**Kick-off: delivery robot for hotels**

Hotel groups want room service, parcels and towels taken to guests' doors at night, when one porter covers the whole house. We will build an indoor delivery robot with one closed cabin. It drives the corridors, rides the lift, opens at the right door and returns to its dock to charge. Plan for 2,400 a year.

**Size and load**
- At most 600 x 600 mm in plan and 1,050 mm high, so that guests can share the lift with it.
- At most 65 kg empty. It carries 50 kg.
- Cabin of at least 35 litres, with an opening of at least 210 x 240 mm.
- A 24-inch-class portrait advertising screen facing backward, and a 10-inch-class touch screen on top.

**Driving**
- 1.2 m/s on carpet and hard floors.
- Fully laden, it climbs ramps of 1 in 12 and crosses 8 mm ledges at lift sills.
- 7 hours on a charge at a mean draw of 100 W. The docks are 24 V.

**People**
- Empty, it must not rock when someone pushes its top with 50 N, from in front or behind.
- Creeping at 0.2 m/s, it must stop on touch before anything hard reaches a person.
- It must stop short of open stairheads.
- The cabin door may press with no more than 50 N at its closing edge, and must stay shut if power fails.
- Staff must be able to open the cabin with a key when the robot is dead, and to push a stopped or flat robot out of the way.

**Upkeep**
- One litre spilled in the cabin on a level floor must not reach the electrics. The cabin must be easy to clean.
- Hotel technicians change the battery on site, without taking covers off.

The designer's answer:

## What the corridor asks of the wheels

At the mass limit the laden robot weighs 115 kg. A 1 in 12 ramp then takes 115 × 9.81 × 0.083 = 94 N, plus about 23 N of rolling drag on a hard floor. With 165 mm tyres that is 117 × 0.0825 / 2 = 4.8 N m per wheel. Two 24 V hub motors rated at 5 N m, 12 N m peak, cover it without a gearbox. They reach 1.2 m/s at 139 rpm.

The ledge is harder. A 75 mm castor meeting an 8 mm edge needs a push of 0.79 times its load. The push itself shifts weight from that castor to the tyres, which leaves about 240 N at the front pair and 200 N at the rear. The motors give 2 × 12 / 0.0825 = 291 N at peak, so grip decides, and grip depends on how the weight is shared.

## Keeping weight on the driven tyres

| Choice | Option | Result |
|---|---|---|
| Drive wheels | Sprung, set for the laden robot (390 N on the tyres) | Empty, only about 150 N stays on four castors; a push of under 30 N at the top starts it rocking |
| | Sprung, set for the empty robot (200 N) | Laden, the tyres grip with about 130 N at a friction of 0.65; the front castors need over 300 N at the ledge |
| | **Rocking bogie on each side** | About 205 N empty, 390 N laden |
| Door | Hinged outward | Sweeps the guest's side of the corridor |
| | One curved leaf | Its far edge would turn to 144° from the front, through the ears that hold the liner at 108° and 125° |
| | **Two curved leaves** | Each turns 46° and stops at 95° |

Each bogie is a milled aluminium beam with the hub motor clamped at one end and a front castor at the other. It rocks 8° each way on a 12 mm pin between two pillars. Laden, a pin carries about 330 N, or 1.5 MPa on its two dry bushes. The rear castors are bolted to a folded steel bridge. The cabin's axis is 10 mm ahead of the drive axle, so about 38% of the payload reaches the tyres.

The price of bogies is that the body can pitch forward about their pivots. Its weight resists with about 40 N m, which at 0.82 m above the pivots is only 49 N. Two preloaded springs therefore meet the bogies' noses after 1° of pitch. They add 2 × 78 N × 69 mm = 11 N m. A push of more than 49 N still makes the body nod that 1°, but up to 62 N it goes no further.

## A cabin the doors can wrap round

The body narrows upward, so the cabin is a cone, 412 mm across at the floor and 292 mm at the roof, holding about 39 litres above its tray. The leaves follow the cone 3.5 mm off its wall and clear the whole 240 x 270 mm doorway.

Both leaves are carried by arms and 60-tooth gears on one spindle under the floor. A 20-tooth pinion drives one gear directly and the other through an idler, so they move in opposite directions. A worm gear motor holds them shut without power. Its 3.5 N m would give 10.5 N m at a leaf, or 66 N at the upper edge, 160 mm from the axis. That is too much, so the door board limits the current to 4.6 N m, or 29 N.

A worm can't be pushed back, so the pinion is coupled to the motor by two pins that reach 3 mm into a hub. A quarter turn of the key lifts the pinion 4.2 mm off the hub, and both leaves slide by hand.

## Stopping, and being pushed

At a stop from the button or a safety edge, the driver drops a 10 N m spring brake on each wheel, above creeping speed only after slowing with the motors. Two timed relays in series cut the motors after 1 s in any case. A release button frees the brakes. It can draw on a 0.8 Ah standby pack, enough for about 45 minutes with the main battery dead.

Closed-contact safety edges run round both front corners and across the back, at two heights. They stand at least 20 mm ahead of the hard parts. Two floor sensors look about 0.8 m ahead of the front castors. A stop from 1.2 m/s at 1.4 m/s² takes 0.51 m.

## Pieces at 2,400 a year

The volume justifies moulds for the covers. Metal stays mostly with laser, brake, lathe and mill.

| Pieces | Material | Process and what it asks |
|---|---|---|
| Shells, skirt, bumper, liner, leaves | ABS, mostly 3 to 3.5 mm | Injection moulding; leaning walls, rounded inside corners |
| Cabin tray | TPE | Injection moulding |
| Bottom plate, castor bridge | S235, 4 mm | Laser, tapped; the bridge is bent |
| Deck, floors, battery tray | S235, 3 mm | Laser; tabs bent on the body floor |
| Back frame, roof plate, head tray, front bracket | DC01, 2 mm | Laser and bend, clinch nuts |
| Posts | Aluminium 6061, 16 mm | Turned, M6 in both ends |
| Bogies | Aluminium 6061 | Milled |
| Spindle, bogie pins | Stainless 303 | Turned, ground for dry bushes |
| Door gears; pinion; idler | Aluminium; stainless; brass | Turned and hobbed |
| Spring cups | Acetal | Turned; they slide dry |

Bought parts include hub motors, castors, door motor, battery, computers, screens, lidar, depth camera, sonars, lock and switches.

## Wires past moving parts

Motor and brake leads run through P-clips under the deck and hang in a bow to each hub, so the bogies can rock. Leads for the head climb behind the cabin, clipped to the back frame. Sonars, lower floor sensors and cover lamps share one bus a side. The battery has no leads: its plug enters a floating socket in the deck as it is pushed home.

## Building and servicing

The base is built up from the bottom plate: bridge, bogies, deck, then covers. The body is built aside on its own floor: door drive, rear shell and display, cabin, side shells, head, leaves, front shell. Four M6 screws from below join the two, and the body lifts off whole.

The battery comes out downward on a tray with six screws. Slots in the bottom plate reach the axle clamps, so a wheel is changed with the body on, once the bumper, depth camera and skirt are off.

## Check against the brief

- **Envelope:** met, 548 x 523 x 930 mm over the soft edges, within 600 x 600 x 1,050. With the rear castors 25 mm further back, the plan grows to about 573 x 523 mm; the front castors' move must fit in the 27 mm left.
- **Mass:** met, about 55 kg of the 65 allowed.
- **Payload:** not shown. In the middle, where heavy goods belong, 50 kg bears on the 3 mm body floor, which spans 350 mm between its posts; its bending, with jolts at lift sills, must be worked out. A point load on the narrow strip of cabin floor behind the service opening is to be tested.
- **Cabin and opening:** met, about 39 litres and 240 x 270 mm, against 35 and 210 x 240.
- **Screens:** met, 23.8 and 10.1 inches for the 24- and 10-inch classes.
- **Speed:** met on level hard floors: 1.2 m/s takes 139 rpm, and 150 W at 5 N m gives 286. The drag of carpet is to be measured; the rated torque covers 121 N. Down ramps the robot keeps to 0.5 m/s, which the buyer must still be asked about.
- **Ramp:** met on hard floors, 4.4 of the rated 5 N m per wheel at the real mass. Carpeted ramps may need more than the rated torque; to be tested.
- **Ledge:** to be tested. The front castors need a tyre friction of about 0.5.
- **Running time:** met. A pack of 30 Ah would last 720 Wh / 100 W = 7.2 h when new, and miss 7 h once aged. The pack therefore holds 40 Ah, in 56 cells of 5 Ah, and is replaced once aged to 80%: 768 Wh / 100 W = 7.7 h.
- **24 V dock:** not shown. Two strips on the front take its current, but the pack has 7 cells in series and fills only at 7 × 4.2 = 29.4 V. The buyer must say what the docks give; at a true 24 V, a step-up charger must be added.
- **Push at the top:** from behind, narrowly missed: above about 49 N the body nods 1°, some 14 mm at the top, and the springs then hold it up to 62 N. From in front, missed after reversing: the rear castors' wheels then stand 48 mm further forward, and the robot starts to tip at an estimated 41 N, against 58 N when they trail. The rear castors must move back by at least 48 × 9 / 17 = 25 mm, the bogie pivots and front castors forward, and the skirt out round them, to places worked out for 50 N both ways and for the tyres' grip.
- **Stop on touch:** to be tested. Edges only 10 mm proud would ask 2 m/s² at 0.2 m/s with no delay, so they stand 20 mm proud right round the front corners, and across the back too. Laden, the brakes take 9 mm of that at 2.3 m/s²; the test must show that their delay and the squashed rubber fit in the other 11.
- **Stairheads:** to be tested on a straight run, missed in a tight bend. On a straight run the two sensors look 0.24 m off the middle, outside the tyres' 0.22 m, so they cross an edge first at any angle. In a tight bend they swing wide of the inner tyre, and a stairhead there is left to the map. A floor sensor on each side must look outward for it, at an angle and a bend speed to be worked out. In reverse, missed at a slant or at speed: only the lower sensors look, 0.055 m off the middle and less than 0.1 m beyond the castors' wheels, so a wheel can cross first. Two more must look further back, just outside the tyres' tracks.
- **Door force:** 29 N by calculation; to be tested.
- **Shut without power, key opening, pushing when dead:** met by the worm, the clutch and the standby pack.
- **Spill and cleaning:** cleaning met, spill met at a standstill: the tray comes out for washing and holds about 1.6 litres level, against one spilled. On a 1 in 12 ramp its rim contains only about 0.3, and in a stop at 1.4 m/s² still less; the seal must hold the rest, which is to be tested.
- **Battery change:** all covers stay on, but the lifting is open. The robot must first be raised by about 140 mm or laid down, because the battery leaves from below. Each hotel needs a stand for this, not designed yet, which locks, carries the pack while the screws are out, and lifts the robot higher by the thickness of its carrier.
- **Volume:** the processes suit 2,400 a year; not costed.

The main weak spot is a hard stop with goods at the door. With 25 kg just inside it, the body is estimated to pitch past the springs' preload at 1.6 to 1.9 m/s², against 2.5 or more with a centred load. The brakes alone reach 2 × 10 / 0.0825 / 80 = 3 m/s², so above creeping speed the driver holds the brakes off while the motors slow the robot at 1.4 m/s², or down a ramp of 1 in 12, where the slope adds 0.8, at 0.6 m/s² from at most 0.5 m/s. Either takes under 0.9 s, and after 1 s the timed relays cut the motors and drop the brakes in any case. A power failure at speed drops the brakes at once, which would pitch the body with that load at the door. A way to let them in at under 1.6 m/s², or 0.8 down a ramp of 1 in 12, perhaps fed by the standby pack, must be worked out and then tested.

Three changes are not in the model that follows yet: the new places of the castors and bogie pivots, with the skirt round them, the floor sensors that look outward and behind, and the gentler braking at a power failure. All hold up its release, and the stand for the battery must be ready by then.

design.py (build123d, millimetres) builds the pieces and their assembly, and ends with product, the parts list, where each made piece names the folder of its shop programs. Part 1 of 5:

FILE: design.py
"""Hotel delivery robot. It drives toward -x; the advertising display looks along +x."""
import math
from dataclasses import dataclass
from functools import cache
from itertools import accumulate

from build123d import *


# ---- Skin. A row is (z, front x, rear x, half width); sections are full ovals.
WALL = 3
SEAM = 0.6
FRONT_FULLNESS, REAR_FULLNESS = 2.5, 3.1
BODY = ((230, -242, 252, 255), (440, -238, 247, 246), (650, -198, 238, 228), (860, -120, 214, 196))
SKIRT = ((28, -243, 229, 232), (85, -245, 238, 242), (145, -246, 242, 247), (205, -247, 244, 250))
SKIRT_Z, RING_Z, RIM_Z, BODY_Z = 28, 188, 203, 238
THICK_WALL = 3.5
TUCK, TUCK_HEIGHT = 1.4, 14
CAP_SEAM_Z, CAP_SLOPE = 819, 8
FRONT_SEAM_X, FRONT_SEAM_ANGLE = 20, 40
SEAM_LAP, SEAM_LAP_Z, SEAM_LIP, SEAM_PLAY = 5, 264, 1.4, 0.2
SEAM_LAP_START = (-180, SEAM_LAP_Z)
DRAFT, SHUT_OFF = 1, 3.5  # the lean of a moulded wall, and of an edge from which the mould's halves shut on each other
INSIDE_ROUND, RIB_ROUND = 1.6, 1.2  # in the corners between walls, and at the roots of ribs

# ---- Black bands. An edge point is (degrees round from the side toward the rear, z).
BEVEL_DEPTH, LIP_DEPTH = 8, 10
BAND_DEPTH = LIP_DEPTH + 0.3
UPPER_EDGE = ((-47, 230), (-38, 243), (-31, 262), (-26.5, 291), (-21.5, 336), (-11.7, 433), (0.4, 523), (15.4, 597), (28.2, 645), (39.5, 680), (46.5, 699), (51.5, 720), (56, 752))
UPPER_CREASE = ((-52, 238), (-43, 254), (-36, 272), (-31.5, 298), (-26.5, 344), (-16.5, 444), (-3.5, 540), (12.5, 619), (26, 669), (37.5, 703), (44, 721), (48.5, 740), (52.5, 770))
LOWER_EDGE = ((-18.5, 228), (-17.3, 262), (-14.6, 301), (-10.3, 344), (-4.6, 392), (8.8, 492), (22.4, 565), (34, 609), (44.7, 640), (49.6, 650), (53, 647), (58, 628))
LOWER_CREASE = ((-14.5, 226), (-13.2, 260), (-10.5, 297), (-6.2, 339), (-0.8, 385), (11.5, 480), (24.3, 551), (35.5, 594), (45.6, 625), (49.8, 634), (52.3, 632), (56.5, 615))
FOOT_CORNER = 18
LIGHT_LINE = ((-18.2, 316), (-14.1, 357), (-7.6, 416), (0.7, 480), (15.6, 565), (28.2, 619), (37.6, 650))
LIGHT_WIDTH, LIGHT_DEPTH, CHANNEL_DEPTH = 14, 9.8, 18
BAND_LAP = 6
BAND_END_Y, LIGHT_LEAD_HOLE, LIGHT_FOOT_Z, TAPE_WIDTH = 146, 12, 310, 8

# ---- Rear display: its glass leans in; the window's outline is (half width, height along the glass).
GLASS_X, GLASS_Z, GLASS_LEAN = 220, 330, 4.2
WINDOW = ((0, 2), (60, 2.5), (108, 5), (129, 14), (138, 40), (143, 110), (146, 230), (147, 325), (142, 415), (134, 492), (126, 516), (104, 527), (55, 530), (0, 531))
WINDOW_FLARE = 18

# ---- Cap. A row is (height above the seam, inset at the front, at the rear, at the sides).
CAP = ((0, 0, 0, 0), (18, 5, 1, 4), (36, 12, 4, 10), (52, 21, 11, 19), (65, 33, 22, 30), (75, 47, 37, 44), (82, 63, 55, 60), (85, 80, 76, 78))
CAP_TOP = CAP[-1][0]
GRILLE_ANGLE, GRILLE_HEIGHT, GRILLE_SIZE, GRILLE_PITCH, GRILLE_HOLE = -3, 34, (72, 44), 6, 2.2
POD_X, POD_D, POD_HEIGHT = 132, 76, 4
MIC_CIRCLE, MIC_HOLE = 54, 2
CAMERA_HEIGHT, CAMERA_HOLE = 43, 10
TOUCH_X, TOUCH_SIZE, TOUCH_DROP, TOUCH_LEDGE = 12, (156, 236), 6, 7
FACET_X, FACET_HEIGHT, FACET_LEAN = -120, 51, 38
BUTTON_PITCH = 36
CAP_RIB_ANGLES, CAP_RIB_SIZE, CAP_RIB_DROP, CAP_RIB_PLAY = (-32, 22, 42), (9, 1.7), 6, 0.4

# ---- Cabin and door
CABIN_X, CABIN_Z, CABIN_HEIGHT, CABIN_R, CABIN_TOP_R = -10, 328, 434, 206, 146
DOOR_WIDTH, DOOR_HEIGHT, DOOR_X, DOOR_Z, DOOR_CORNER = 240, 270, -125, 390, 25
LEAF_GAP, LEAF_LAP, LEAF_Z, LEAF_ANGLE, DOOR_SWING = 3.5, 24, 288, 49, 46
LEAF_TOP = DOOR_Z + DOOR_HEIGHT + LEAF_LAP
TRACK_PLAY, TRACK_GRIP, TRACK_COLLAR, TRACK_LEDGE, TRACK_SEAT_PLAY = 0.8, 10, 12, 1.5, 0.5
TRACK_Z = LEAF_TOP - TRACK_GRIP
LEAF_SCREW_Z, LEAF_SCREW_PITCH, ARM_REACH = (301, 317), 56, 202
LINER_EAR_ANGLES, ROOF_SCREWS = (108, 125), ((-85, -70), (-85, 70), (112, 0))
SPILL_WALL, SPILL_RIM, SPILL_LEAN, SPILL_SQUEEZE, SPILL_RIB, SPILL_RIB_RADII = 2.5, 22, 6, 0.8, (2, 6), (25, 50, 85, 115, 148, 190)

# ---- Shell fixings
BOSS_D, PILOT_D, PIN_DRAFT, SCREW_CLEAR, WIDE_CLEAR = 7.5, 2.8, 0.6, 4, 5.4
FLOOR_Z, PLATE = 240, 3
FLOOR_TOP = FLOOR_Z + PLATE
ROOF_Z, SHEET = CABIN_Z + CABIN_HEIGHT, 2
TOP_SCREW_Z = 784
SIDE_TOP_SCREWS, SIDE_TOP_Y = (-15, 100), 188
SIDE_FOOT_SCREW, SIDE_FOOT_Y = (-150, 274), 193
FRONT_TOP_SCREW_Y, FRONT_TOP_X = 45, -134
FRONT_FOOT_SCREW, FRONT_FOOT_X = (70, 264), -222
BAND_SCREWS = ((-22.5, 375), (-1, 546), (25, 657))
BAND_SEAT_DEPTH = 18
REAR_LUGS = ((209.3, -90, 0), (209.3, 90, 0), (-48, -222, -90), (-48, 222, 90))
LUG_SIZE, LUG_HEIGHT, LUG_ROOM, LUG_RISE, LUG_REACH, RIB = (16, 28), 4, 6, 160, 60, 2
GATE_TAB = (1.8, 11.5)
CAP_BOSSES, CAP_BOSS_Z = ((4, 134), (76, 134)), 62
LOCK_Z, LOCK_LEAN = 288, 1.4
LOCK_HOLE, LOCK_HOLE_FLATS = 22.2, 20.2  # the double-D cut-out of a 22 mm cam lock
SPRUE_SPOT, SPRUE_D, SPRUE_STUB, DRILL_POINT = (-18, 620), 6, 5, 118

# ---- Base covers
BELT = ((0, -247, 244, 250),)
RING_PROUD, RING_FLANGE = 1, 18
RIM_INSET, RIM_LEAN = 1, 1.2
RING_GATES, RIM_GATES, GATE_POCKET = (-40, 25, 130, 205), (-50, 50, 150, 230), (6, 0.6)
RIM_SCREW_ANGLES, SKIRT_TAB_ANGLES = (-30, 0, 40, 75), (-80, -27, 27, 80)
BAY_X, LIDAR_X, LIDAR_SIZE, NICHE = -176, -198, 56, 33
COVER_Z, COVER_D, COVER_Y, COVER_LEAN, COVER_WALL, COVER_SEAT = 96, 164, 247, 4.5, 2, 2.4
COVER_SCREW_R, COVER_SCREW_ANGLES = 74, (10, 90, 170)
INSERT_D, INSERT_LENGTH, INSERT_SUNK = 4, 3, 0.3
COVER_LIT_D, SLOT_WIDTH, SLOT_PITCH, SLOT_ANGLE = 106, 3.6, 7, 50
SONAR_Z, SONAR_HOLE = 125, 14
REAR_SONARS = (52.5, 58, 87, 93, 122, 127.5)
FRONT_SONARS, SONAR_WINDOW_Y, SONAR_WINDOW = (-125, -119, -61, -55), 144, (64, 22)
BUMPER_END_X, BUMPER_SWEEP, BUMPER_LOW, BUMPER_HIGH, BUMPER_PROUD = -114, 26, 66, 178, 6
BUMPER_HOLLOW_Y = 218
PANEL_X, PANEL_SIZE, PANEL_Z = -254, (150, 86), 120
PANEL_SCREWS = ((63, 92), (63, 148))
DEPTH_CAMERA_Z, STRIP_Z, STRIP_Y, STRIP_SIZE, STRIP_SCREW_PITCH = 145, (95, 115), -13, (70, 10, 3), 48
SPACER_D, SPACER_BORE, SPACER_LENGTH, WAVE_WASHER, TERMINAL = 7, 4.3, 6, (9, 4.3, 0.5), (8.5, 4.3, 0.8)
TERMINAL_NECK, TERMINAL_BARREL, TERMINAL_SLEEVE = 7.8, 4, (4.9, 10.5)
ROCKER_Y, ROCKER_HOLE = 37, 20
WELL_Z, WELL_SIZE, WELL_DEPTH, WELL_FLOOR = 105, (102, 36), 5, 2.5
SAFETY_EDGE_Z, SAFETY_EDGE_SIZE, SAFETY_EDGE_X, SAFETY_EDGE_HOLE = 53, (30, 20), -100, 12
REAR_EDGE_Z, REAR_EDGE_SIZE, REAR_EDGE_X = 177, (31, 20), 160
BROW_CREST = ((0, -274, 270, 277),)  # the safety edges stand at least 20 ahead of all that is hard, at the corners too
BROW_Z, BROW_HEIGHT, BROW_X, BROW_LEAD, BROW_HOLE = 171, 13, -141, 109, 8
BRACKET_X = -221
PLATE_Z = SKIRT_Z + WALL

# ---- Chassis
HEAVY_PLATE, PLATE_EDGE_BREAK = 4, 0.3
PLATE_TOP, DECK_Z, CABIN_FLOOR_Z = PLATE_Z + HEAVY_PLATE, RING_Z - PLATE, CABIN_Z - PLATE
PLATE_INSET, DECK_INSET, FLOOR_INSET = 5.5, 5, 15
CLEAR = {3: 3.4, 4: 4.5, 5: 5.5, 6: 6.6, 12: 13.5}  # ISO 273, medium
TAP_DRILL = {3: 2.5, 4: 3.3, 5: 4.2, 6: 5}
PITCH = {3: 0.5, 4: 0.7, 5: 0.8, 6: 1}
CLINCH, CLINCH_SHANK = {3: (6.3, 1.5, 4.2), 4: (7.9, 2, 5.4)}, 0.9  # self-clinching nuts: across, high, shank and its hole
CLINCH_STANDOFF = (7.1, 6)  # M4: across and its hole, high from the sheet's far face
CORNER, RELIEF, EDGE_BREAK, DRIVER_HOLE, RUNNING_PLAY = 4, 4, 0.5, 14, 0.04
POST_D, POST_THREAD_DEPTH = 16, 12
DECK_POST_Y, FRAME_POSTS, BODY_POSTS = 155, ((-180, 40), (55, 135)), ((-105, 175), (105, 175))
CABIN_POSTS = ((-185, 0), (-10, -175), (-10, 175), (110, -110), (110, 110))
GROMMET_HOLE, GROMMET_WALL, GROMMET_FLANGE = 20, 1.5, 1.5
DECK_GROMMETS, FLOOR_GROMMETS = ((-100, 85), (95, 85), (-135, 85)), ((140, 160),)
P_CLIP_WIDTH, P_CLIP_BAND, P_CLIP_LEGS, P_CLIP_REACH, P_CLIP_WASHER = 10, 1.2, 2.6, 8, (9, 4.3, 0.8)
LEAD_D, TRUNK_D, MOTOR_CLIPS, SIDE_CLIPS, SENSOR_CLIP, TRUNK_CLIPS = 6, 12, ((62, 151),), ((-70, 219), (70, 219)), (10, -85), (90, 390)
LOOKOUT_CLIPS = ((-90, 150),)
HATCH_X, HATCH_OPENING, HATCH_SIZE, HATCH_SCREWS = 122, (84, 138), (100, 166), (60, 153)
GASKET, GASKET_SQUEEZED = 3, 2

# ---- Castors, 75 x 25 on an M12 stem, and the bridge that carries the rear pair
CASTOR_X, CASTOR_Y, CASTOR_ROOM, CASTOR_MOUTH, CASTOR_MOUTH_ANGLE = 143, 120, 73, 100, 40
FRONT_CASTOR_Y = 116  # the front pair swings toward the skirt as the bogies' noses rise, so it stands further in
CASTOR_D, CASTOR_WIDTH, CASTOR_HEIGHT, CASTOR_TRAIL, CASTOR_HUB, CASTOR_AXLE = 75, 25, 100, 24, 29, 8
CASTOR_HEAD, CASTOR_CUP, CASTOR_SHEET, CASTOR_STEM, CASTOR_NUT = 44, 5, 2.5, (12, 25), (18, 6)
BRIDGE_SIZE, BRIDGE_LEG, BRIDGE_FOOT, BRIDGE_SCREW_PITCH = (88, 334), 64, 19, 36
BRIDGE_TOP = CASTOR_HEIGHT + HEAVY_PLATE

# ---- Drive wheels: 6.5-inch hub motors with thin spring brakes
WHEEL_D, WHEEL_WIDTH, TRACK, WHEEL_NOTCH, BRAKE_NOTCH = 165, 45, 395, (160, 171), (72, 152)
HUB_D, STATOR_D, STATOR_WIDTH, AXLE_D, AXLE_FLATS = 128, 108, 28, 16, 14
BRAKE_D, BRAKE_WIDTH = 94, 20
AXLE_Z = WHEEL_D / 2

# ---- Suspension: on each side a bogie rocks between the drive wheel and the front castor
PIVOT_X, PIVOT_Z, BOGIE_SWING, BOGIE_PLAY = -61, 104, 8, 0.4
BOGIE_Y, BOGIE_WIDTH, BOGIE_Z, BOGIE_HEIGHT = 135, 30, 76, 42
BOGIE_TAIL_X, BOGIE_NECK_X, BOGIE_STEP_X, BOGIE_ROUND = 25, (-85, -125), -100, 25
CLAMP_SIZE, CLAMP_SCREWS, CLAMP_ACCESS = (50, BOGIE_WIDTH, 10), (32, 16), (24, 11)
BUSH_BORE, BUSH_D, BUSH_LENGTH, BUSH_FLANGE_D, BUSH_FLANGE, BUSH_GRIP = 12, 14, 9, 20, 1, 0.04
PILLAR_SIZE, PILLAR_BORE = (18, 12), 10
PILLAR_GAP = BOGIE_WIDTH + 2 * BUSH_FLANGE + BOGIE_PLAY
BUFFER_REACH, BUFFER_Y, BUFFER_POST, BUFFER_SIZE, BUFFER_STUD, BUFFER_THREAD, BUFFER_PLATE = 55, 132, 46, (20, 16.8, 10), 15, 16, 1.5
BUFFER_WASHER = (22, 6.6, 2)  # DIN 440
CUP_D, CUP_MOUTH, CUP_SLEEVE, CUP_BORE, CUP_LEDGE, CUP_GAP, CUP_TRAVEL = 28, 23, 22, 16.2, 3, 1.2, 9.5
PITCH_SPRING = (2.2, 28, 9, 95)  # wire, outside, active coils, free length: 1.5 N/mm, 80 N as fitted

# ---- Door drive
MODULE, DOOR_TEETH, PINION_TEETH, PRESSURE_ANGLE, BACKLASH = 1.5, 60, 20, 20, 0.1
GEAR_HUB_D, GEAR_LENGTH, GEAR_FACE, GEAR_SCREW_R = 24, 22, (10, 18), 25
GEAR_Z = (FLOOR_TOP + BUSH_FLANGE, FLOOR_TOP + 3 * BUSH_FLANGE + GEAR_LENGTH)
# The motor drives the pinion through two pins. The key turns a rod whose crank pin lifts the pinion off them, and both leaves then slide by hand.
CLUTCH_Z, CLUTCH_D, CLUTCH_HEIGHT, CLUTCH_BORE_DEPTH, CLUTCH_PILOT, SET_SCREW = 244, 26, 9.5, 12, (12, 14), (5, 5)
DOWEL, DOG_R, DOG_OUT, CRANK_R, CRANK_OUT = (4, 12), 9.5, 3, 4.5, 6
DOWEL_HOLE = 3.98  # a press fit for ISO 2338 pins, 4 m6
PINION_Z, PINION_FACE, PINION_BORE_DEPTH, PINION_NECK, PINION_GROOVE = CLUTCH_Z + CLUTCH_HEIGHT, 16.5, 15, (24, 36.5), (14, 23.2, 32.2)
JOURNAL_D, JOURNAL_LENGTH, SMALL_BUSH, CLUTCH_LIFT = 6, 21, (8, 4, 12), 4.2
CLUTCH_SPRING, CLUTCH_SPRING_LENGTH = (0.9, 10, 6, 21), 16  # 1.5 N/mm, 7 N as fitted
STEADY_WIDTH, STEADY_REACH, STEADY_NOSE, STEADY_FOOT, STEADY_SCREW_PITCH = 44, 20, 9, 20, 30
STEADY_Z = PINION_Z + PINION_NECK[1] + CLUTCH_SPRING_LENGTH + BUSH_FLANGE
ROD_D, ROD_LENGTH, ROD_BORE_DEPTH, ROD_SCREW, ROD_HOLE = 16, 158, 14, 7, 16.5
IDLER_Z, IDLER_LENGTH, IDLER_PIN_D, IDLER_FOOT_D = 263.5, 23.5, 8, 14
CLIPS = {6: (12, 0.7), 9: (18.5, 1.1)}  # DIN 6799 by groove diameter: outside, thickness
END_PLAY, GEAR_PLAY = 0.2, 0.4
ARM_PLATE, ARM_HUB_D, ARM_WIDTH, ARM_TIP_WIDTH, ARM_TOP = 5, 68, 50, 76, 322
GEARBOX_SIZE, GEARBOX_END, GEARBOX_SCREWS, MOTOR_D, MOTOR_LENGTH = (58, 40, 33), 18, (48, 30), 31.5, 64
MOTOR_SHAFT_D, MOTOR_SHAFT_OUT, MOTOR_SHAFT_FLAT, MOTOR_BOSS_D = 8, 15, 7, 13
SENSOR_R, SENSOR_SIZE, SENSOR_SCREW_PITCH = 140, (36, 18, 17), 10.5
SENSOR_BEYOND = 8.5  # each sensor stands so many degrees past an end of the swing, under the lower arm's leading edge

# ---- Upper frame
LCD_SIZE, LCD_MIDDLE = (313, 535, 12), 266
DISPLAY_WIDTH, DISPLAY_SPAN, DISPLAY_DEPTH, DISPLAY_CORNER, DISPLAY_SCREWS = 304, (-2, 539), 20, 30, ((120, 40), (120, 400))
FRAME_WIDTH, FRAME_FOOT, FRAME_HEAD, FRAME_RIB, LOCK_WINDOW = 280, (34, 140), (26, 240), 16, (84, 44)
FRAME_FOOT_SCREWS, FRAME_HEAD_SCREWS = ((178, -50), (178, 0), (178, 50)), ((150, -90), (150, 0), (150, 90))
ROOF_REAR_X, ROOF_FLANGE, ROOF_WINDOW = 160, 28, (20, 150, 110)
TRAY_X, TRAY_SIZE, TRAY_FLANGE = 40, (120, 312), (30, 96)
TRAY_TAB, TRAY_TAB_Y, TRAY_SCREW_Z, TRAY_PLAY = (8, 20), (98, 80), 780, 2
SPEAKER_Z, SPEAKER_SIZE, SPEAKER_CUT, SPEAKER_SCREWS, SPEAKER_SHEET = 848, 40, 37, 33, 0.8

# ---- Battery, boards and units
BATTERY_SIZE, BATTERY_CORNER, BATTERY_PLAY, BATTERY_TRAY_SIZE, BATTERY_SCREWS = (120, 210, 146), 6, 0.5, ((130, 208), (96, 248)), ((-36, 116), (0, 116), (36, 116))
PAD_SIZE, PAD_Y = (100, 30, 12), 68  # the battery squeezes a third of each pad
PACK_PLUG_AT, PACK_PLUG, PACK_SOCKET, PACK_SOCKET_DROP, PACK_SOCKET_SCREWS = (0, -20), (12, 34, 16), (18, 42, 24), 8, 56
PACK_PIN, PACK_PIN_PITCH = (5, 22), 12
STANDBY_AT, STANDBY_SIZE, STANDBY_SCREWS = (-115, 0), (64, 56, 32), 76
FUSE_Y, FUSE_Z, FUSE_HOLDER, FUSE_FLANGE, FUSE_TABS, FUSE_GRIP = 61, 120, (12, 26, 18), 2, 8, 0.04
FUSE_BODY, FUSE_BLADE, FUSE_BLADE_PITCH = (5, 19, 12), (0.65, 5.2, 6.5), 9.3  # ISO 8820-3, type C
UNIT_BASE, UNIT_FLANGE, UNIT_BODY, UNIT_SCREWS = (84, 136), 2.5, 108, (40, 122)
DRIVER_HEIGHT, NAVIGATOR_HEIGHT, COMPUTER_HEIGHT, NAVIGATOR_X = 34, 36, 30, 172
SOCKET_SIZE, SOCKET_Z = (12, 8, 6), 14  # a socket is (wall, place along it)
DRIVER_SOCKETS = {"supply": ("right", -28), "right motor": ("right", -8), "bus": ("left", -28), "left motor": ("left", -8), "brakes": ("left", 12)}
NAVIGATOR_SOCKETS = {"lidar": ("front", -45), "driver": ("front", -30), "battery": ("front", -15), "sense": ("front", 0), "supply": ("front", 15), "camera": ("front", 30), "left lookout": ("left", -30), "right lookout": ("right", -30),
                     "left sensors": ("left", -10), "door": ("left", 10), "right sensors": ("right", -10), "screens": ("right", 10)}
COMPUTER_SOCKETS = {"display": ("back", -30), "microphones": ("back", -15), "camera": ("back", 0), "touch": ("back", 15), "navigator": ("back", 30), "supply": ("back", 45),
                    "left speaker": ("left", -9), "right speaker": ("right", -9), "wake": ("front", 20)}
CONVERTER_SOCKETS = {"in": ("front", -15), "navigator": ("back", -15), "screens": ("back", 15)}
CONVERTER_AT, CONVERTER_SIZE, CONVERTER_SCREWS = (10, 95), (60, 60, 30), 74
BOARD, BOARD_CORNER, STANDOFF, STANDOFF_FLATS, STANDOFF_THREAD = 1.6, 3, 8, 5.5, 6
POWER_BOARD_AT, POWER_BOARD_SIZE, POWER_BOARD_SCREWS = (-95, 0), (130, 100), (120, 90)
POWER_PLUGS = {"battery": (-46, -14), "drive": (46, 30), "charge": (-33, -40), "switch": (-14, -40), "converter": (-1, -40), "edges": (13, -40), "stop": (28, -40), "sense": (46, -30),
               "auxiliary": (-17.4, -27), "standby": (-16.5, -3), "door": (58, 15), "brakes": (58, 4.5), "right brake": (58, -6), "left brake": (58, -16)}
DOOR_BOARD_AT, DOOR_BOARD_SIZE, DOOR_BOARD_SCREWS = (HATCH_X, 0), (76, 130), (66, 120)
DOOR_PLUGS = {"supply": (30, -44), "bus": (30, 8), "motor": (-30, -26), "shut": (-30, 8), "open": (-30, 26), "left light": (-12, -57), "right light": (-12, 57)}
LIDAR_HEIGHT, LIDAR_SCREWS = 41, 35
DROP_SENSOR_AT, DROP_SENSOR_SIZE, DROP_SENSOR_SCREWS, DROP_SENSOR_EYE = (204, 55), (14, 26, 12), 18, 8
# Two more drop sensors, the lookouts, see the floor 790 ahead of the front castors, and just outside the tyres' tracks.
LOOKOUT_AT, LOOKOUT_DIP, LOOKOUT_SPLAY, LOOKOUT_TAB, LOOKOUT_EYE, LOOKOUT_WINDOW, LOOKOUT_WINDOW_AT = (-186, 140), 20, 8, 30, 18, (19, 15), (-230, 144, 254)
BRACKET_WIDTH, BRACKET_FOOT, BRACKET_TAB_Y, BRACKET_TAB = 144, 80, 55, (20, 30)
DEPTH_CAMERA_SIZE, DEPTH_CAMERA_SCREW = (90, 24, 32), (25, 127)
LENS_D, LENS, LAMP_D = 118, 2, 90
SONAR_RING, SONAR_FACE, SONAR_LENGTH, GLUE_PLAY = 17, 12, 16, 0.1
BUTTON_D, BUTTON_HEAD, BUTTON_DEPTH, BUTTON_TABS, BUTTON_NUT = 16, 18, 26, 7, (19, 2.5)
STOP_HEAD, STOP_COLLAR, STOP_NUT, STOP_BLOCK, TAB = (30, 14), (20, 5), (20, 4), (8.8, 17.8), (2.8, 0.5)
STOP_RISE, STOP_TRAVEL, STOP_PANEL, STOP_THREAD, STOP_DEPTH, STOP_TABS = 27, 4, 2, 9.5, 28, 6
ROCKER_DEPTH, ROCKER_TABS = 14, 8
KEY_D, KEY_BEZEL, KEY_DEPTH, KEY_PLUG, KEY_TAIL, KEY_TURN = 22, (28, 3), 28, 16, 13, 90
KEY_FLATS = 20  # they keep the lock's barrel from turning in the shell

UP, DOWN, FORWARD, BACKWARD, SIDES = (0, 0, 1), (0, 0, -1), (-1, 0, 0), (1, 0, 0), (-1, 1)


def tan(degrees):
    return math.tan(math.radians(degrees))


def polar(radius, degrees):
    return radius * math.cos(math.radians(degrees)), radius * math.sin(math.radians(degrees))


def both_sides(points):
    """Each point and its mirror image across the middle plane y = 0."""
    return [(p[0], side * p[1], *p[2:]) for p in points for side in (-1, 1)]


def between(rows, at):
    """The values of the smooth curve through all rows, at a place between them."""
    weights = [math.prod((at - b[0]) / (a[0] - b[0]) for b in rows if b is not a) for a in rows]
    return [sum(w * row[k] for w, row in zip(weights, rows)) for k in range(1, len(rows[0]))]


def skin_point(rows, angle, z, depth=0.0):
    """A point that lies depth under the skin; the angle runs from the left side toward the rear."""
    front, rear, half = between(rows, z)
    rates = [b - a for a, b in zip((front, rear, half), between(rows, z + 1))]
    front, rear, half = (v + way * depth * math.hypot(1, rate) for v, way, rate in zip((front, rear, half), (1, -1, -1), rates))
    across, along = polar(1, angle)
    fullness = REAR_FULLNESS if along > 0 else FRONT_FULLNESS
    reach = (abs(along) ** fullness + abs(across) ** fullness) ** (-1 / fullness)
    return Vector((front + rear) / 2 + (rear - front) / 2 * reach * along, -half * reach * across, z)


def normal_of(point, u, v):
    """The outward normal of a skin that is given as point(angle, height)."""
    return (point(u + 0.2, v) - point(u - 0.2, v)).cross(point(u, v + 0.5) - point(u, v - 0.5)).normalized()


def skin_plane(rows, angle, z, depth=0.0):
    return Plane(skin_point(rows, angle, z, depth), z_dir=normal_of(lambda u, v: skin_point(rows, u, v), angle, z))


AROUND = [-90 + 11.25 * k for k in range(17)]


def hoop(left):
    """A closed outline from the points of its left half, front to rear."""
    ways = [Vector(0, left[1].Y, 0), Vector(0, -left[-2].Y, 0)]
    half = Edge.make_spline(left, ways, parameters=list(range(len(left))), scale=False)
    return Wire([half, half.mirror(Plane.XZ)])


def oval(rows, z, depth):
    return hoop([skin_point(rows, angle, z, depth) for angle in AROUND])


@cache
def hull(rows, depth, low, high):
    """The solid inside the skin, less depth, between two heights."""
    return Solid.make_loft([oval(rows, low + (high - low) * k / 4, depth) for k in range(5)])


def tapered(rows, *levels):
    """A solid with straight flanks through ovals (z, depth)."""
    return Solid.make_loft([oval(rows, z, depth) for z, depth in levels], ruled=True)


def slab(x, y, z):
    """A box between pairs of limits."""
    return Solid.make_box(x[1] - x[0], y[1] - y[0], z[1] - z[0], Plane((x[0], y[0], z[0])))


def peg(start, way, diameter, length, draft=0.0):
    """A round boss or core pin; it widens from start by draft."""
    plane = Plane(start, z_dir=way)
    if not draft:
        return Solid.make_cylinder(diameter / 2, length, plane)
    return Solid.make_cone(diameter / 2, diameter / 2 + length * tan(draft), length, plane)


def pad(plane, size, radius, length, draft):
    """A rounded rectangle on a plane, raised along its normal; it widens by draft."""
    grow = length * tan(draft)
    outlines = []
    for rise, more in ((0, 0), (length, grow)):
        with BuildSketch(plane.offset(rise)) as outline:
            RectangleRounded(size[0] + 2 * more, size[1] + 2 * more, radius + more)
        outlines.append(outline.sketch.face().outer_wire())
    return Solid.make_loft(outlines, ruled=True)


def flared(plane, size, length, draft):
    """A rectangle on a plane, raised along its normal with flat sides; it widens by draft."""
    (x, y), grow = size, length * tan(draft)
    corner = Plane(plane.from_local_coords((-x / 2, y / 2)), x_dir=plane.x_dir, z_dir=-plane.y_dir)
    return Solid.make_wedge(x, length, y, -grow, -grow, x + grow, y + grow, corner)


def above(plane):
    """All that lies on the normal's side of a plane."""
    return Solid.make_box(2400, 2400, 1200, Plane(plane.from_local_coords((-1200, -1200, 0)), plane.x_dir, plane.z_dir))


def facing_front(x, y, z):
    return Plane((x, y, z), x_dir=(0, -1, 0), z_dir=(-1, 0, 0))


GLASS = Plane((GLASS_X, 0, GLASS_Z), x_dir=(0, 1, 0), z_dir=(1, 0, tan(GLASS_LEAN)))
CAP_PLANE = Plane((0, 0, CAP_SEAM_Z), x_dir=(1, 0, tan(CAP_SLOPE)), z_dir=(-tan(CAP_SLOPE), 0, 1))
COVER_PLANE = Plane((0, -COVER_Y, COVER_Z), x_dir=(1, 0, 0), z_dir=(0, -1, -tan(COVER_LEAN)))
FACET = Plane((FACET_X, 0, FACET_HEIGHT), x_dir=(0, -1, 0), z_dir=(-1, 0, tan(FACET_LEAN)))


def curve(points):
    """A smooth edge through points, paced by their number."""
    return Edge.make_spline(points, parameters=list(range(len(points))))


def eased(points, count):
    """Points at even steps along a smooth line of (angle, z) pairs."""
    line = Edge.make_spline([(4 * angle, z) for angle, z in points])
    return [(p.X / 4, p.Y) for p in (line @ (k / (count - 1)) for k in range(count))]


def shifted(points, by):
    """A line of (angle, z) pairs, moved across itself by so many millimetres: up and forward."""
    steps = [(4 * (b[0] - a[0]), b[1] - a[1]) for a, b in zip([points[0], *points], [*points[1:], points[-1]])]
    return [(angle - by * up / math.hypot(run, up) / 4, z + by * run / math.hypot(run, up)) for (angle, z), (run, up) in zip(points, steps)]


def drawn_out(points, y, draft):
    """Points of a line carried along y to a plane, and moved across the line by the draft."""
    steps = [Vector(b.X - a.X, 0, b.Z - a.Z).normalized() for a, b in zip([points[0], *points], [*points[1:], points[-1]])]
    return [Vector(p.X, y, p.Z) + Vector(-s.Z, 0, s.X) * ((y - p.Y) * tan(draft)) for p, s in zip(points, steps)]


@cache
def bevel_cutter(upper, sunk):
    """Takes the left band's place out of the upper or the lower shell, with the bevel along its edge; sunk gives the wall's inside."""
    edge, crease, way = (UPPER_EDGE, UPPER_CREASE, -1) if upper else (LOWER_EDGE, LOWER_CREASE, 1)
    outer = [skin_point(BODY, a + 1.3 * (b - a), z + 1.3 * (h - z), sunk - 0.3 * BEVEL_DEPTH) for (a, z), (b, h) in zip(edge, crease)]
    inner = [skin_point(BODY, a, z, sunk + BEVEL_DEPTH) for a, z in edge]
    corners = [(400, 770), (400, 150), (-220, 150)] if upper else [(400, 610), (400, 1000), (-400, 1000), (-400, 150), (-75, 150)]
    layers = []
    for line in (drawn_out(outer, -400, 0), outer, inner, drawn_out(inner, -100, way * DRAFT)):
        middle = sum(p.Y for p in line) / len(line)
        rest = [line[-1], *(Vector(x, middle, z) for x, z in corners), line[0]]
        spline = Edge.make_spline(line, parameters=paces(edge))
        layers.append(Wire([spline, *(Edge.make_line(a, b) for a, b in zip(rest, rest[1:]))]))
    return Solid.make_loft(layers, ruled=True)


def paces(points):
    return [0, *accumulate(math.hypot(4 * (b[0] - a[0]), b[1] - a[1]) for a, b in zip(points, points[1:]))]


@cache
def window_cutter(more, start):
    """The flared recess in front of the rear display, wider by more, from start off the glass."""
    points = [Vector(u, v) for u, v in WINDOW]
    run, ways = [0, *accumulate((b - a).length for a, b in zip(points, points[1:]))], [Vector(1, 0, 0), Vector(-1, 0, 0)]
    line = Edge.make_spline(points, ways, parameters=run, scale=False)
    outward = [line.tangent_at(p).cross(Vector(0, 0, 1)) for p in points]
    layers = []
    for rise in (start, 70):
        grown = [p + n * (more + rise * tan(WINDOW_FLARE)) + Vector(0, 0, rise) for p, n in zip(points, outward)]
        half = Edge.make_spline(grown, ways, parameters=run, scale=False)
        layers.append(GLASS * Wire([half, half.mirror(Plane.YZ)]))
    return Solid.make_loft(layers, ruled=True)


@cache
def tuck():
    """Turns the shells' lower edge in."""
    return tapered(BODY, (BODY_Z, TUCK), (BODY_Z + 2 * TUCK_HEIGHT, -TUCK), (900, -150))


def front_wedge(more):
    """The front shell's share of the body, between its two upright seams."""
    tip = FRONT_SEAM_X + more / math.sin(math.radians(FRONT_SEAM_ANGLE))
    corners = [(tip, 0, 100), (tip - 900, 900 * tan(FRONT_SEAM_ANGLE), 100), (tip - 900, -900 * tan(FRONT_SEAM_ANGLE), 100)]
    return Solid.extrude(Face(Wire.make_polygon(corners)), (0, 0, 1000))


def seam_rebate():
    """The step in the left shell's front edge, on which the front shell's lip lies."""
    def off_seam(point):
        return abs(Vector(point.X - FRONT_SEAM_X, -point.Y).dot(Vector(*polar(1, 90 - FRONT_SEAM_ANGLE))) - SEAM)

    floor = SEAM_LIP + SEAM_PLAY
    line = [min((skin_point(BODY, -30 - k / 50, z, floor) for k in range(2000)), key=off_seam) for z in range(SEAM_LAP_Z - 4, 870, 100)]
    layers = []
    for y in (-80, -300):
        side = drawn_out(line, y, SHUT_OFF)
        rest = [side[-1], Vector(-330, y, side[-1].Z), Vector(-330, y, side[0].Z), side[0]]
        layers.append(Wire([curve(side), *(Edge.make_line(a, b) for a, b in zip(rest, rest[1:]))]))
    return Solid.make_loft(layers, ruled=True).cut(hull(BODY, floor, 240, 890))


def cabin_radius(z):
    return CABIN_R + (CABIN_TOP_R - CABIN_R) * (z - CABIN_Z) / CABIN_HEIGHT


def cabin_cone(more, low, high):
    return Solid.make_cone(cabin_radius(low) + more, cabin_radius(high) + more, high - low, Plane((CABIN_X, 0, low)))


def screw_boss(tip, way, length=30):
    """A hollow boss for a 3.5 mm tapping screw; its tip faces against way."""
    return peg(tip, way, BOSS_D, length, PIN_DRAFT).cut(peg(tip, way, PILOT_D, length, -PIN_DRAFT))


def moulded(skin, core, zone):
    """A moulding: the skin's solid, hollowed by its core, and trimmed to its zone."""
    with BuildPart() as shell:
        add(zone)
        add(core, mode=Mode.SUBTRACT)
        add(skin, mode=Mode.INTERSECT)
    return shell.part


def rounded_cut(core, cutter, radius, parting=None):
    """A core or a skin less a cutter, with the edges rounded where the two meet. Edges on the parting plane stay sharp."""
    with BuildPart() as rest:
        add(core)
        add(cutter, mode=Mode.SUBTRACT)
        fillet([edge for edge in new_edges(core, cutter, combined=rest.part) if not (parting and parting.contains(edge @ 0.5, 0.01))], radius)
    return rest.part.solid()


def other_hand(part):
    with BuildPart() as mirrored:
        add(part.mirror(Plane.XZ))
    return mirrored.part


# ---------------------------------------------------------------- Body shells

def band_seats():
    """Where the band's ears meet the side shell's bosses."""
    return [skin_point(BODY, angle, z, BAND_SEAT_DEPTH) for angle, z in BAND_SCREWS]


def side_seats():
    """Where the left shell's bosses meet the roof plate and the body floor."""
    return [*(Vector(x, -SIDE_TOP_Y, TOP_SCREW_Z) for x in SIDE_TOP_SCREWS), Vector(SIDE_FOOT_SCREW[0], -SIDE_FOOT_Y, SIDE_FOOT_SCREW[1])]


def sprue_stub():
    """Where the left shell's sprue is drilled off, inside the wall."""
    return skin_point(BODY, *SPRUE_SPOT) + Vector(0, SPRUE_STUB, 0)


def side_zone(top):
    """The left shell's share of the body under a plane: from the front shell's seam, whose lap starts at a leaning step, to the display's window."""
    step, floor = (Plane((0, y, z), x_dir=(1, 0, 0), z_dir=(0, -tan(SHUT_OFF), 1)) for y, z in (SEAM_LAP_START, (-100, BODY_Z)))
    front = front_wedge(SEAM - SEAM_LAP).fuse(front_wedge(SEAM).cut(above(step)))
    return (slab((-330, 330), (-330, -100), (200, 900)) & above(floor)).cut(above(top), front).cut(window_cutter(WALL + 0.3, -4))


@cache
def side_shell_forms():
    skin = (hull(BODY, 0, 220, 880) & tuck()).cut(bevel_cutter(True, 0)).cut(seam_rebate())
    core = hull(BODY, WALL, 210, 890).cut(bevel_cutter(True, WALL + 0.2)).fuse(hull(BODY, LIP_DEPTH, 200, 900))
    bosses = [screw_boss(seat, (0, -1, 0)) for seat in side_seats() + band_seats()]
    bosses.append(peg(sprue_stub() + Vector(0, 2, 0), (0, -1, 0), SPRUE_D, SPRUE_STUB + 2, DRAFT))
    return skin, core.cut(*bosses), side_zone(CAP_PLANE.offset(-SEAM))


@cache
def make_left_shell():
    with BuildPart() as shell:
        add(moulded(*side_shell_forms()))
        add(peg(sprue_stub(), (0, 1, 0), 0, 3, DRILL_POINT / 2), mode=Mode.SUBTRACT)
    return shell.part


def make_right_shell():
    return other_hand(make_left_shell())


def foot_corner(more, run):
    """What lies outside the round at the rear shell's two lower front corners, for a run along x."""
    centre = skin_point(BODY, LOWER_EDGE[1][0] - 0.2, BODY_Z + FOOT_CORNER, BEVEL_DEPTH) + Vector(FOOT_CORNER - 0.5, 0, 0)
    corner = slab((centre.X - FOOT_CORNER - 30, centre.X - FOOT_CORNER + run), (-330, 330), (BODY_Z - 10, centre.Z - 2))
    return corner.cut(peg((centre.X, -340, centre.Z + 0.5), (0, 1, 0), 2 * (FOOT_CORNER + more), 680))


def lug_planes():
    return [Plane((x, y, FLOOR_TOP), x_dir=polar(1, turn)) for x, y, turn in REAR_LUGS]


def lug_body(foot):
    """A wide foot on a leaning web, which two ribs tie to the wall."""
    depth, width = LUG_SIZE
    web = Plane(foot.from_local_coords((depth / 2, 0, LUG_HEIGHT)), z_dir=foot.x_dir - foot.z_dir * tan(SHUT_OFF))
    with BuildPart() as hollow:
        add(flared(foot, (4 * LUG_REACH, width - 2 * RIB), LUG_RISE, -DRAFT / 2))
        split(bisect_by=web)
        fillet(hollow.edges().sort_by(SortBy.LENGTH)[-4:].sort_by(Axis(foot.origin, foot.x_dir))[:2], INSIDE_ROUND)
    with BuildPart() as lug:
        add(flared(foot.shift_origin(foot.from_local_coords(((LUG_REACH - depth) / 2, 0))), (LUG_REACH, width), LUG_RISE, DRAFT / 2))
        add(hollow.part, mode=Mode.SUBTRACT)
    return lug.part


def lug_room(foot):
    """The free room over a lug's foot, which widens upward."""
    size = LUG_SIZE[0] + RIB, LUG_SIZE[1] + 2 * RIB
    with BuildPart() as room:
        add(flared(Plane(foot.from_local_coords((LUG_ROOM - size[0] / 2, 0, LUG_HEIGHT)), x_dir=foot.x_dir), size, 500, SHUT_OFF))
        fillet(room.edges().group_by(Axis.Z)[0].sort_by(Axis(foot.origin, foot.x_dir))[-1], INSIDE_ROUND)
    return room.part


@cache
def rear_shell_forms():
    def hands(sunk):
        return bevel_cutter(False, sunk), bevel_cutter(False, sunk).mirror(Plane.XZ)

    skin = hull(BODY, 0, 220, 660).cut(*hands(0)).cut(window_cutter(0, -6))
    core = rounded_cut(hull(BODY, WALL, 210, 665), window_cutter(WALL, 0), INSIDE_ROUND)
    for foot in lug_planes():
        core = rounded_cut(core, lug_body(foot), RIB_ROUND, GLASS).fuse(peg(foot.offset(-1).origin, UP, WIDE_CLEAR, LUG_HEIGHT + 2))
        skin = skin.cut(lug_room(foot))
    core = core.cut(*(hand.cut(hull(BODY, LIP_DEPTH, 200, 675)) for hand in hands(WALL + 0.2)))
    return skin.cut(slab((-400, -100), (-300, 300), (100, 800))), core, tuck().cut(foot_corner(1, FOOT_CORNER))


def lock_plane():
    return Plane(skin_point(BODY, 90, LOCK_Z), x_dir=(0, 1, 0), z_dir=(1, 0, tan(LOCK_LEAN)))


def double_d(diameter, flats):
    with BuildSketch() as section:
        Circle(diameter / 2)
        Rectangle(flats, 2 * diameter, mode=Mode.INTERSECT)
    return section.sketch


def make_rear_shell():
    with BuildPart() as shell:
        add(moulded(*rear_shell_forms()))
        with BuildSketch(lock_plane()):
            add(double_d(LOCK_HOLE, LOCK_HOLE_FLATS))
        extrude(amount=2 * WALL, both=True, mode=Mode.SUBTRACT)
    return shell.part


def front_seats():
    """Where the front shell's screw wells meet the roof plate and the body floor."""
    return [Vector(p) for p in both_sides([(FRONT_TOP_X, FRONT_TOP_SCREW_Y, TOP_SCREW_Z), (FRONT_FOOT_X, *FRONT_FOOT_SCREW)])]


def doorway(more):
    middle = facing_front(DOOR_X, 0, DOOR_Z + DOOR_HEIGHT / 2)
    return pad(middle, (DOOR_WIDTH + 2 * more, DOOR_HEIGHT + 2 * more), DOOR_CORNER + more, 200, SHUT_OFF)


def leaf_room(less=0):
    """What the door leaves sweep, with their clearance."""
    return cabin_cone(LEAF_GAP + WALL + 2.5 - less, DOOR_Z - 30, DOOR_Z + DOOR_HEIGHT + 30)


@cache
def front_shell_forms():
    skin = rounded_cut(hull(BODY, 0, 220, 880), doorway(0), INSIDE_ROUND + THICK_WALL) & tuck()
    rebates = hull(BODY, SEAM_LIP, SEAM_LAP_Z - 2, 870).cut(front_wedge(-SEAM_LAP))
    core = rounded_cut(hull(BODY, THICK_WALL, 210, 890), doorway(THICK_WALL), INSIDE_ROUND).fuse(leaf_room()).fuse(rebates)
    core = core.fuse(*(pad(Plane(spot, x_dir=(0, 1, 0), z_dir=BACKWARD), LOOKOUT_WINDOW, 6, 30, 3 * DRAFT) for spot in both_sides([LOOKOUT_WINDOW_AT])))
    for seat in front_seats():
        core = core.cut(peg(seat, (-1, 0, 0), 14, 40, DRAFT)).fuse(peg(seat + Vector(1, 0, 0), (-1, 0, 0), 4.5, WALL + 2))
        skin = skin.cut(peg(seat - Vector(WALL, 0, 0), (-1, 0, 0), 9, 40, DRAFT))
    return skin.cut(above(CAP_PLANE.offset(-SEAM))), core, slab((-330, -80), (-330, 330), (BODY_Z - 6, 840)) & front_wedge(0)


def make_front_shell():
    return moulded(*front_shell_forms())


HOOD_CROWN = GLASS.from_local_coords((0, WINDOW[-1][1] + 0.5))


def gate_tab():
    """A rib on the hood's crown, inside the cap. It carries the gate above the display's edge, off the face that is bonded."""
    (thickness, height), sunk = GATE_TAB, WALL - 1
    return pad(Plane(HOOD_CROWN + Vector(0, 0, (height + sunk) / 2), x_dir=(0, 1, 0), z_dir=BACKWARD), (thickness, height - sunk), 0.5, 24, DRAFT / 2)


@cache
def hood_forms():
    cutter = bevel_cutter(True, 0)
    skin = hull(BODY, 0, 660, 890).cut(cutter, cutter.mirror(Plane.XZ)).cut(window_cutter(0, -6))
    return skin, None, (window_cutter(WALL, 0) & slab((HOOD_CROWN.X, 330), (-330, 330), (600, 950))).fuse(gate_tab())


def make_display_hood():
    skin, _, zone = hood_forms()
    with BuildPart() as hood:
        add(zone)
        add(skin, mode=Mode.INTERSECT)
    return hood.part


def light_outline(width, depth, draft):
    """The left light strip's outline with round ends, as a solid along y that is width wide at depth and widens outward."""
    line = eased(LIGHT_LINE, 12)
    middle = [skin_point(BODY, a, z, depth) for a, z in line]
    flanks = [[skin_point(BODY, a, z, depth) for a, z in shifted(line, way * width / 2)] for way in (1, -1)]
    tips = [middle[i] + (middle[i] - middle[j]).normalized() * (width / 2) for i, j in ((0, 1), (-1, -2))]
    layers = []
    for rise in (-14, 30):
        grow = rise * tan(draft)
        upper, lower = ([p + (p - m).normalized() * grow for p, m in zip(flank, middle)] for flank in flanks)
        ends = [p + (p - middle[i]).normalized() * grow for p, i in zip(tips, (0, -1))]
        layers.append([[p - Vector(0, rise, 0) for p in row] for row in (upper, lower, ends)])
    layers = [[[Vector(p.X, -120, p.Z) for p in row] for row in layers[0]], *layers, [[Vector(p.X, -340, p.Z) for p in row] for row in layers[1]]]
    return Solid.make_loft([Wire([curve(upper), Edge.make_three_point_arc(upper[-1], ends[1], lower[-1]), curve(lower[::-1]), Edge.make_three_point_arc(lower[0], ends[0], upper[0])]) for upper, lower, ends in layers], ruled=True)


def light_lead():
    """Where the left light tape's lead leaves its channel, by a hole that passes its plug."""
    return skin_point(BODY, *eased(LIGHT_LINE, 80)[1], CHANNEL_DEPTH)


def band_zone():
    """The band's outline as a solid along y: it laps behind the upper shell and butts against the lower."""
    laps = [BAND_LAP] * (len(UPPER_EDGE) - 3) + [-1, -1.5, -1.5]
    upper = [skin_point(BODY, *shifted(UPPER_EDGE, lap)[k], BEVEL_DEPTH) for k, lap in enumerate(laps)]
    lower = [skin_point(BODY, a, z, BEVEL_DEPTH) for a, z in shifted(LOWER_EDGE, SEAM + 0.3)]
    layers = []
    for y in (-100, -340):
        top, bottom = drawn_out(upper, y, -DRAFT / 2), drawn_out(lower, y, DRAFT / 2)
        layers.append(Wire([Edge.make_spline(top, parameters=paces(UPPER_EDGE)), Edge.make_line(top[-1], bottom[-1]),
                            Edge.make_spline(bottom, parameters=paces(LOWER_EDGE)), Edge.make_line(bottom[0], top[0])]))
    return Solid.make_loft(layers, ruled=True)

@cache
def band_forms():
    skin = hull(BODY, BAND_DEPTH, 220, 780).cut(light_outline(LIGHT_WIDTH + 0.2, LIGHT_DEPTH + 2, DRAFT).cut(hull(BODY, CHANNEL_DEPTH, 280, 700)))
    channel = light_outline(LIGHT_WIDTH + 2 * 2.4, LIGHT_DEPTH + 2, DRAFT).cut(hull(BODY, CHANNEL_DEPTH + 2.4, 280, 700))
    floor = Plane(light_lead(), z_dir=hull(BODY, CHANNEL_DEPTH, 280, 700).faces().sort_by(SortBy.AREA)[-1].normal_at(light_lead()))
    lead_hole = peg(light_lead() - Vector(0, 3, 0), (0, 1, 0), LIGHT_LEAD_HOLE, 10, DRAFT).cut(above(floor.offset(0.2)))  # ends at the channel's floor
    core = hull(BODY, BAND_DEPTH + WALL, 210, 790).cut(channel).fuse(lead_hole)
    zone = band_zone().fuse(foot_corner(1 + SEAM, FOOT_CORNER / 2))
    for seat in band_seats():
        skin = skin.cut(peg(seat, (0, -1, 0), BOSS_D + 1.4, 30, DRAFT))
        core = core.cut(peg(seat + Vector(0, 2.5, 0), (0, -1, 0), BOSS_D + 6, 30, DRAFT)).fuse(peg(seat + Vector(0, 4, 0), (0, -1, 0), SCREW_CLEAR, 5))
        zone = zone.fuse(peg(seat + Vector(0, 20, 0), (0, -1, 0), 30, 200, DRAFT))
    return skin, core, zone & slab((-330, 330), (-330, -BAND_END_Y), (BODY_Z, 900))


@cache
def make_left_band():
    return moulded(*band_forms())


def make_right_band():
    return other_hand(make_left_band())


@cache
def diffuser_forms():
    return hull(BODY, LIGHT_DEPTH, 280, 700), hull(BODY, LIGHT_DEPTH + THICK_WALL, 270, 710), light_outline(LIGHT_WIDTH, LIGHT_DEPTH + 2, DRAFT) & above(Plane.XY.offset(LIGHT_FOOT_Z))


@cache
def make_left_diffuser():
    return moulded(*diffuser_forms())


def make_right_diffuser():
    return other_hand(make_left_diffuser())


# ---------------------------------------------------------------- Cap, built on its seam plane

@cache
def seam_point(angle):
    z = CAP_SEAM_Z
    for _ in range(8):
        point = skin_point(BODY, angle, z)
        z = CAP_SEAM_Z + point.X * tan(CAP_SLOPE)
    return CAP_PLANE.to_local_coords(point)


def cap_ring_point(angle, row):
    height, front, rear, side = row
    x0, x1, half, point = seam_point(-90).X, seam_point(90).X, -seam_point(0).Y, seam_point(angle)
    return Vector(x0 + front + (point.X - x0) * (x1 - x0 - front - rear) / (x1 - x0), point.Y * (half - side) / half, height)


def cap_point(angle, height):
    k = min(range(len(CAP) - 2), key=lambda i: abs(CAP[i + 1][0] - height))
    return cap_ring_point(angle, (height, *between(CAP[k:k + 3], height)))


def cap_plane(angle, height):
    return Plane(cap_point(angle, height), z_dir=normal_of(cap_point, angle, height))


@cache
def cap_hull(depth):
    rows = []
    for before, row, after in zip([CAP[0], *CAP], CAP, [*CAP[1:], CAP[-1]]):
        slopes = [math.atan2(b - a, after[0] - before[0]) for a, b in zip(before[1:], after[1:])]
        drop = depth if row is CAP[-1] or row is CAP[0] else depth * math.sin(slopes[2])
        rows.append((row[0] - drop, *(inset + (depth - drop * math.sin(s) * (row is not CAP[0])) / math.cos(s) for inset, s in zip(row[1:], slopes))))
    return Solid.make_loft([hoop([cap_ring_point(angle, row) for angle in AROUND]) for row in rows])


def cap_ribs():
    """Ribs inside the cap's rim, and their tapered ends, which reach down behind the side shells and line them up."""
    (depth, thickness), ribs, ends = CAP_RIB_SIZE, [], []
    for angle in CAP_RIB_ANGLES:
        along = (seam_point(angle + 1) - seam_point(angle - 1)).normalized()
        rim = Plane(seam_point(angle), x_dir=(-along.Y, along.X, 0), z_dir=(0, 0, 1))
        ribs.append(pad(rim.shift_origin(rim.from_local_coords((depth / 2 + 1, 0))), (depth - 1, thickness + 0.4), 0.2, 50, DRAFT / 2))
        levels = ((0, WALL + CAP_RIB_PLAY, 0), (-CAP_RIB_DROP, WALL + CAP_RIB_PLAY + 2, CAP_RIB_DROP * tan(DRAFT)))
        ends.append(Solid.make_loft([rim * Wire.make_polygon([(u, way * (thickness / 2 - less), z) for u, way in ((start, -1), (depth - less, -1), (depth - less, 1), (start, 1))])
                                     for z, start, less in levels], ruled=True))
    return [[hand for solid in solids for hand in (solid, solid.mirror(Plane.XZ))] for solids in (ribs, ends)]


@cache
def cap_forms():
    ledge = Plane((TOUCH_X, 0, CAP_TOP - TOUCH_DROP))
    pod = Plane((POD_X, 0, CAP_TOP + POD_HEIGHT), z_dir=(0, 0, -1))
    skin = cap_hull(0).fuse(peg(pod.origin, pod.z_dir, POD_D - 8, 22, 25)).cut(above(FACET), pad(ledge, TOUCH_SIZE, 12, 20, 3 * DRAFT))
    core = cap_hull(WALL).fuse(peg(pod.origin - Vector(0, 0, WALL), pod.z_dir, POD_D - 12, 19, 25))
    core = core.cut(above(FACET.offset(-WALL)), pad(ledge.offset(-WALL), [v + 2 * WALL for v in TOUCH_SIZE], 12 + WALL, 20, 3 * DRAFT))
    bosses = [screw_boss((x, y, CAP_BOSS_Z), (0, 0, 1)) for x, y in both_sides(CAP_BOSSES)]
    holes = [peg((POD_X + u, v, CAP_TOP - 1), (0, 0, 1), MIC_HOLE, 8) for u, v in (polar(MIC_CIRCLE / 2, 60 * k) for k in range(6))]
    opening = pad(ledge.offset(-WALL - 1), [v - 2 * TOUCH_LEDGE for v in TOUCH_SIZE], 6, WALL + 2, -3 * DRAFT)
    ribs, ends = cap_ribs()
    core = core.cut(*bosses, *ribs).cut(*ends).fuse(*holes, opening)
    zone = slab((-220, 300), (-260, 260), (0, 140)).cut(CAP_PLANE.to_local_coords(window_cutter(WALL + 0.3, -4)))
    return skin.fuse(*ends), core, zone.fuse(*ends)


def grille_pins(side):
    """The sound holes in one side of the cap; they run along y."""
    pins = []
    for row in range(-4, 5):
        for column in range(-7, 8):
            along, up = (column + row % 2 / 2) * GRILLE_PITCH, row * GRILLE_PITCH * math.sqrt(3) / 2
            if abs(2 * along / GRILLE_SIZE[0]) ** 2.5 + abs(2 * up / GRILLE_SIZE[1]) ** 2.5 < 1:
                mouth = cap_point(GRILLE_ANGLE + along / 3.1, GRILLE_HEIGHT + 0.92 * up)
                pins.append(peg((mouth.X, side * (3 - mouth.Y), mouth.Z), (0, -side, 0), GRILLE_HOLE, 10))
    return pins


def cap_holes():
    """The drilled holes, as (plane on the outside, diameter): the camera and three buttons."""
    buttons = [(FACET.shift_origin(FACET.from_local_coords((u * BUTTON_PITCH, 0, 0))), BUTTON_D + 0.2) for u in (-1, 0, 1)]
    return [(cap_plane(90, CAMERA_HEIGHT), CAMERA_HOLE), *buttons]


def make_cap():
    with BuildPart() as cap:
        add(moulded(*cap_forms()))
        add([*grille_pins(-1), *grille_pins(1), *(peg(at.origin + at.z_dir * 2, -at.z_dir, d, 8) for at, d in cap_holes())], mode=Mode.SUBTRACT)
    return cap.part


# ---------------------------------------------------------------- Cabin liner and door leaves

def liner_ears():
    return [(CABIN_X - x, y) for x, y in both_sides([polar(CABIN_R + 8, angle) for angle in LINER_EAR_ANGLES])]


def liner_dome(wall):
    """The cone steps in at the ledge on which the door track sits."""
    low, ledge, high = CABIN_Z - wall, TRACK_Z - wall, ROOF_Z - wall
    flank = [(cabin_radius(z) - wall - step, z) for z, step in ((low, 0), (ledge, 0), (ledge, TRACK_LEDGE), (high, TRACK_LEDGE))]
    with BuildPart() as dome:
        with BuildSketch(Plane.XZ) as profile:
            Polygon((0, low), *flank, (0, high), align=None)
            fillet(profile.vertices().group_by(Axis.Y)[-1].sort_by(Axis.X)[-1], 15 - wall)
        revolve(axis=Axis.Z)
    return Pos(CABIN_X, 0) * dome.part


def liner_window():
    return pad(facing_front(CABIN_X - 60, 0, DOOR_Z + DOOR_HEIGHT / 2), (DOOR_WIDTH, DOOR_HEIGHT), DOOR_CORNER, 240, DRAFT / 2)


@cache
def liner_forms():
    skin = liner_dome(0).fuse(*(peg((x, y, CABIN_Z + WALL), (0, 0, -1), 22, WALL, 3 * DRAFT) for x, y in liner_ears()))
    pins = [peg((x, y, ROOF_Z - 6), (0, 0, 1), 4.5, 6) for x, y in ROOF_SCREWS] + [peg((x, y, CABIN_Z - 2), (0, 0, 1), WIDE_CLEAR, WALL + 2) for x, y in liner_ears()]
    return skin, liner_dome(THICK_WALL).fuse(*pins), slab((-300, 300), (-300, 300), (CABIN_Z, 900))


def make_cabin_liner():
    with BuildPart() as liner:
        add(moulded(*liner_forms()))
        add(liner_window(), mode=Mode.SUBTRACT)
    return liner.part


def leaf_seats():
    return [Vector(CABIN_X - ARM_REACH, y * LEAF_SCREW_PITCH / 2, z) for y in (-1, 1) for z in LEAF_SCREW_Z]


def leaf_zone(angle, beyond, draft):
    """A leaf's sector of the cone; its upper and lower faces lie so far beyond the leaf's edges, and lean by draft."""
    corners = []
    for reach in (100, 300):
        half, more = reach * tan(angle / 2) - SEAM, beyond + (reach - 200) * tan(draft)
        corners.append(Wire.make_polygon([(CABIN_X - reach, y * half, z) for y, z in ((-1, LEAF_Z - more), (1, LEAF_Z - more), (1, LEAF_TOP + more), (-1, LEAF_TOP + more))]))
    return Solid.make_loft(corners, ruled=True)


@cache
def leaf_forms():
    skin = cabin_cone(LEAF_GAP + WALL, LEAF_Z - 20, LEAF_TOP + 20).cut(*(peg(seat - Vector(WALL, 0, 0), (-1, 0, 0), 9, 30, DRAFT) for seat in leaf_seats()))
    core = cabin_cone(LEAF_GAP, LEAF_Z - 30, LEAF_TOP + 30).cut(*(peg(seat, (-1, 0, 0), 13.6, 30, DRAFT) for seat in leaf_seats()))
    core = core.fuse(*(peg(seat + Vector(1, 0, 0), (-1, 0, 0), 4.5, WALL + 1) for seat in leaf_seats()))
    return skin, core, leaf_zone(LEAF_ANGLE, 0, DRAFT)


def make_door_leaf():
    return moulded(*leaf_forms())


def track_outlines():
    """The top track's section as (radius, z): its outside and its underside, each from the lip's edge to the collar's."""
    def off(gap, z):
        return cabin_radius(z) + gap, z

    low, floor, groove, seat = TRACK_Z, LEAF_TOP + WALL, LEAF_GAP + WALL + TRACK_PLAY, TRACK_SEAT_PLAY - TRACK_LEDGE
    web, top, inner = floor + WALL, floor + WALL + TRACK_COLLAR, cabin_radius(LEAF_TOP) + LEAF_GAP - TRACK_PLAY
    outside = [off(groove + WALL, low), off(groove + WALL, web), off(seat + WALL, web), off(seat + WALL, top)]
    return outside, [off(groove, low), off(groove, floor), (inner, floor), (inner - (floor - low) * tan(DRAFT), low), off(seat, low), off(seat, top)]


def revolved(outline):
    with BuildPart() as body:
        with BuildSketch(Plane.XZ):
            Polygon(*outline, align=None)
        revolve(axis=Axis.Z)
    return body.part


def make_door_track():
    """A ring that sits on the liner's ledge; the leaves' upper edges run in its groove."""
    outside, underside = track_outlines()
    return revolved([*outside, *underside[::-1]])
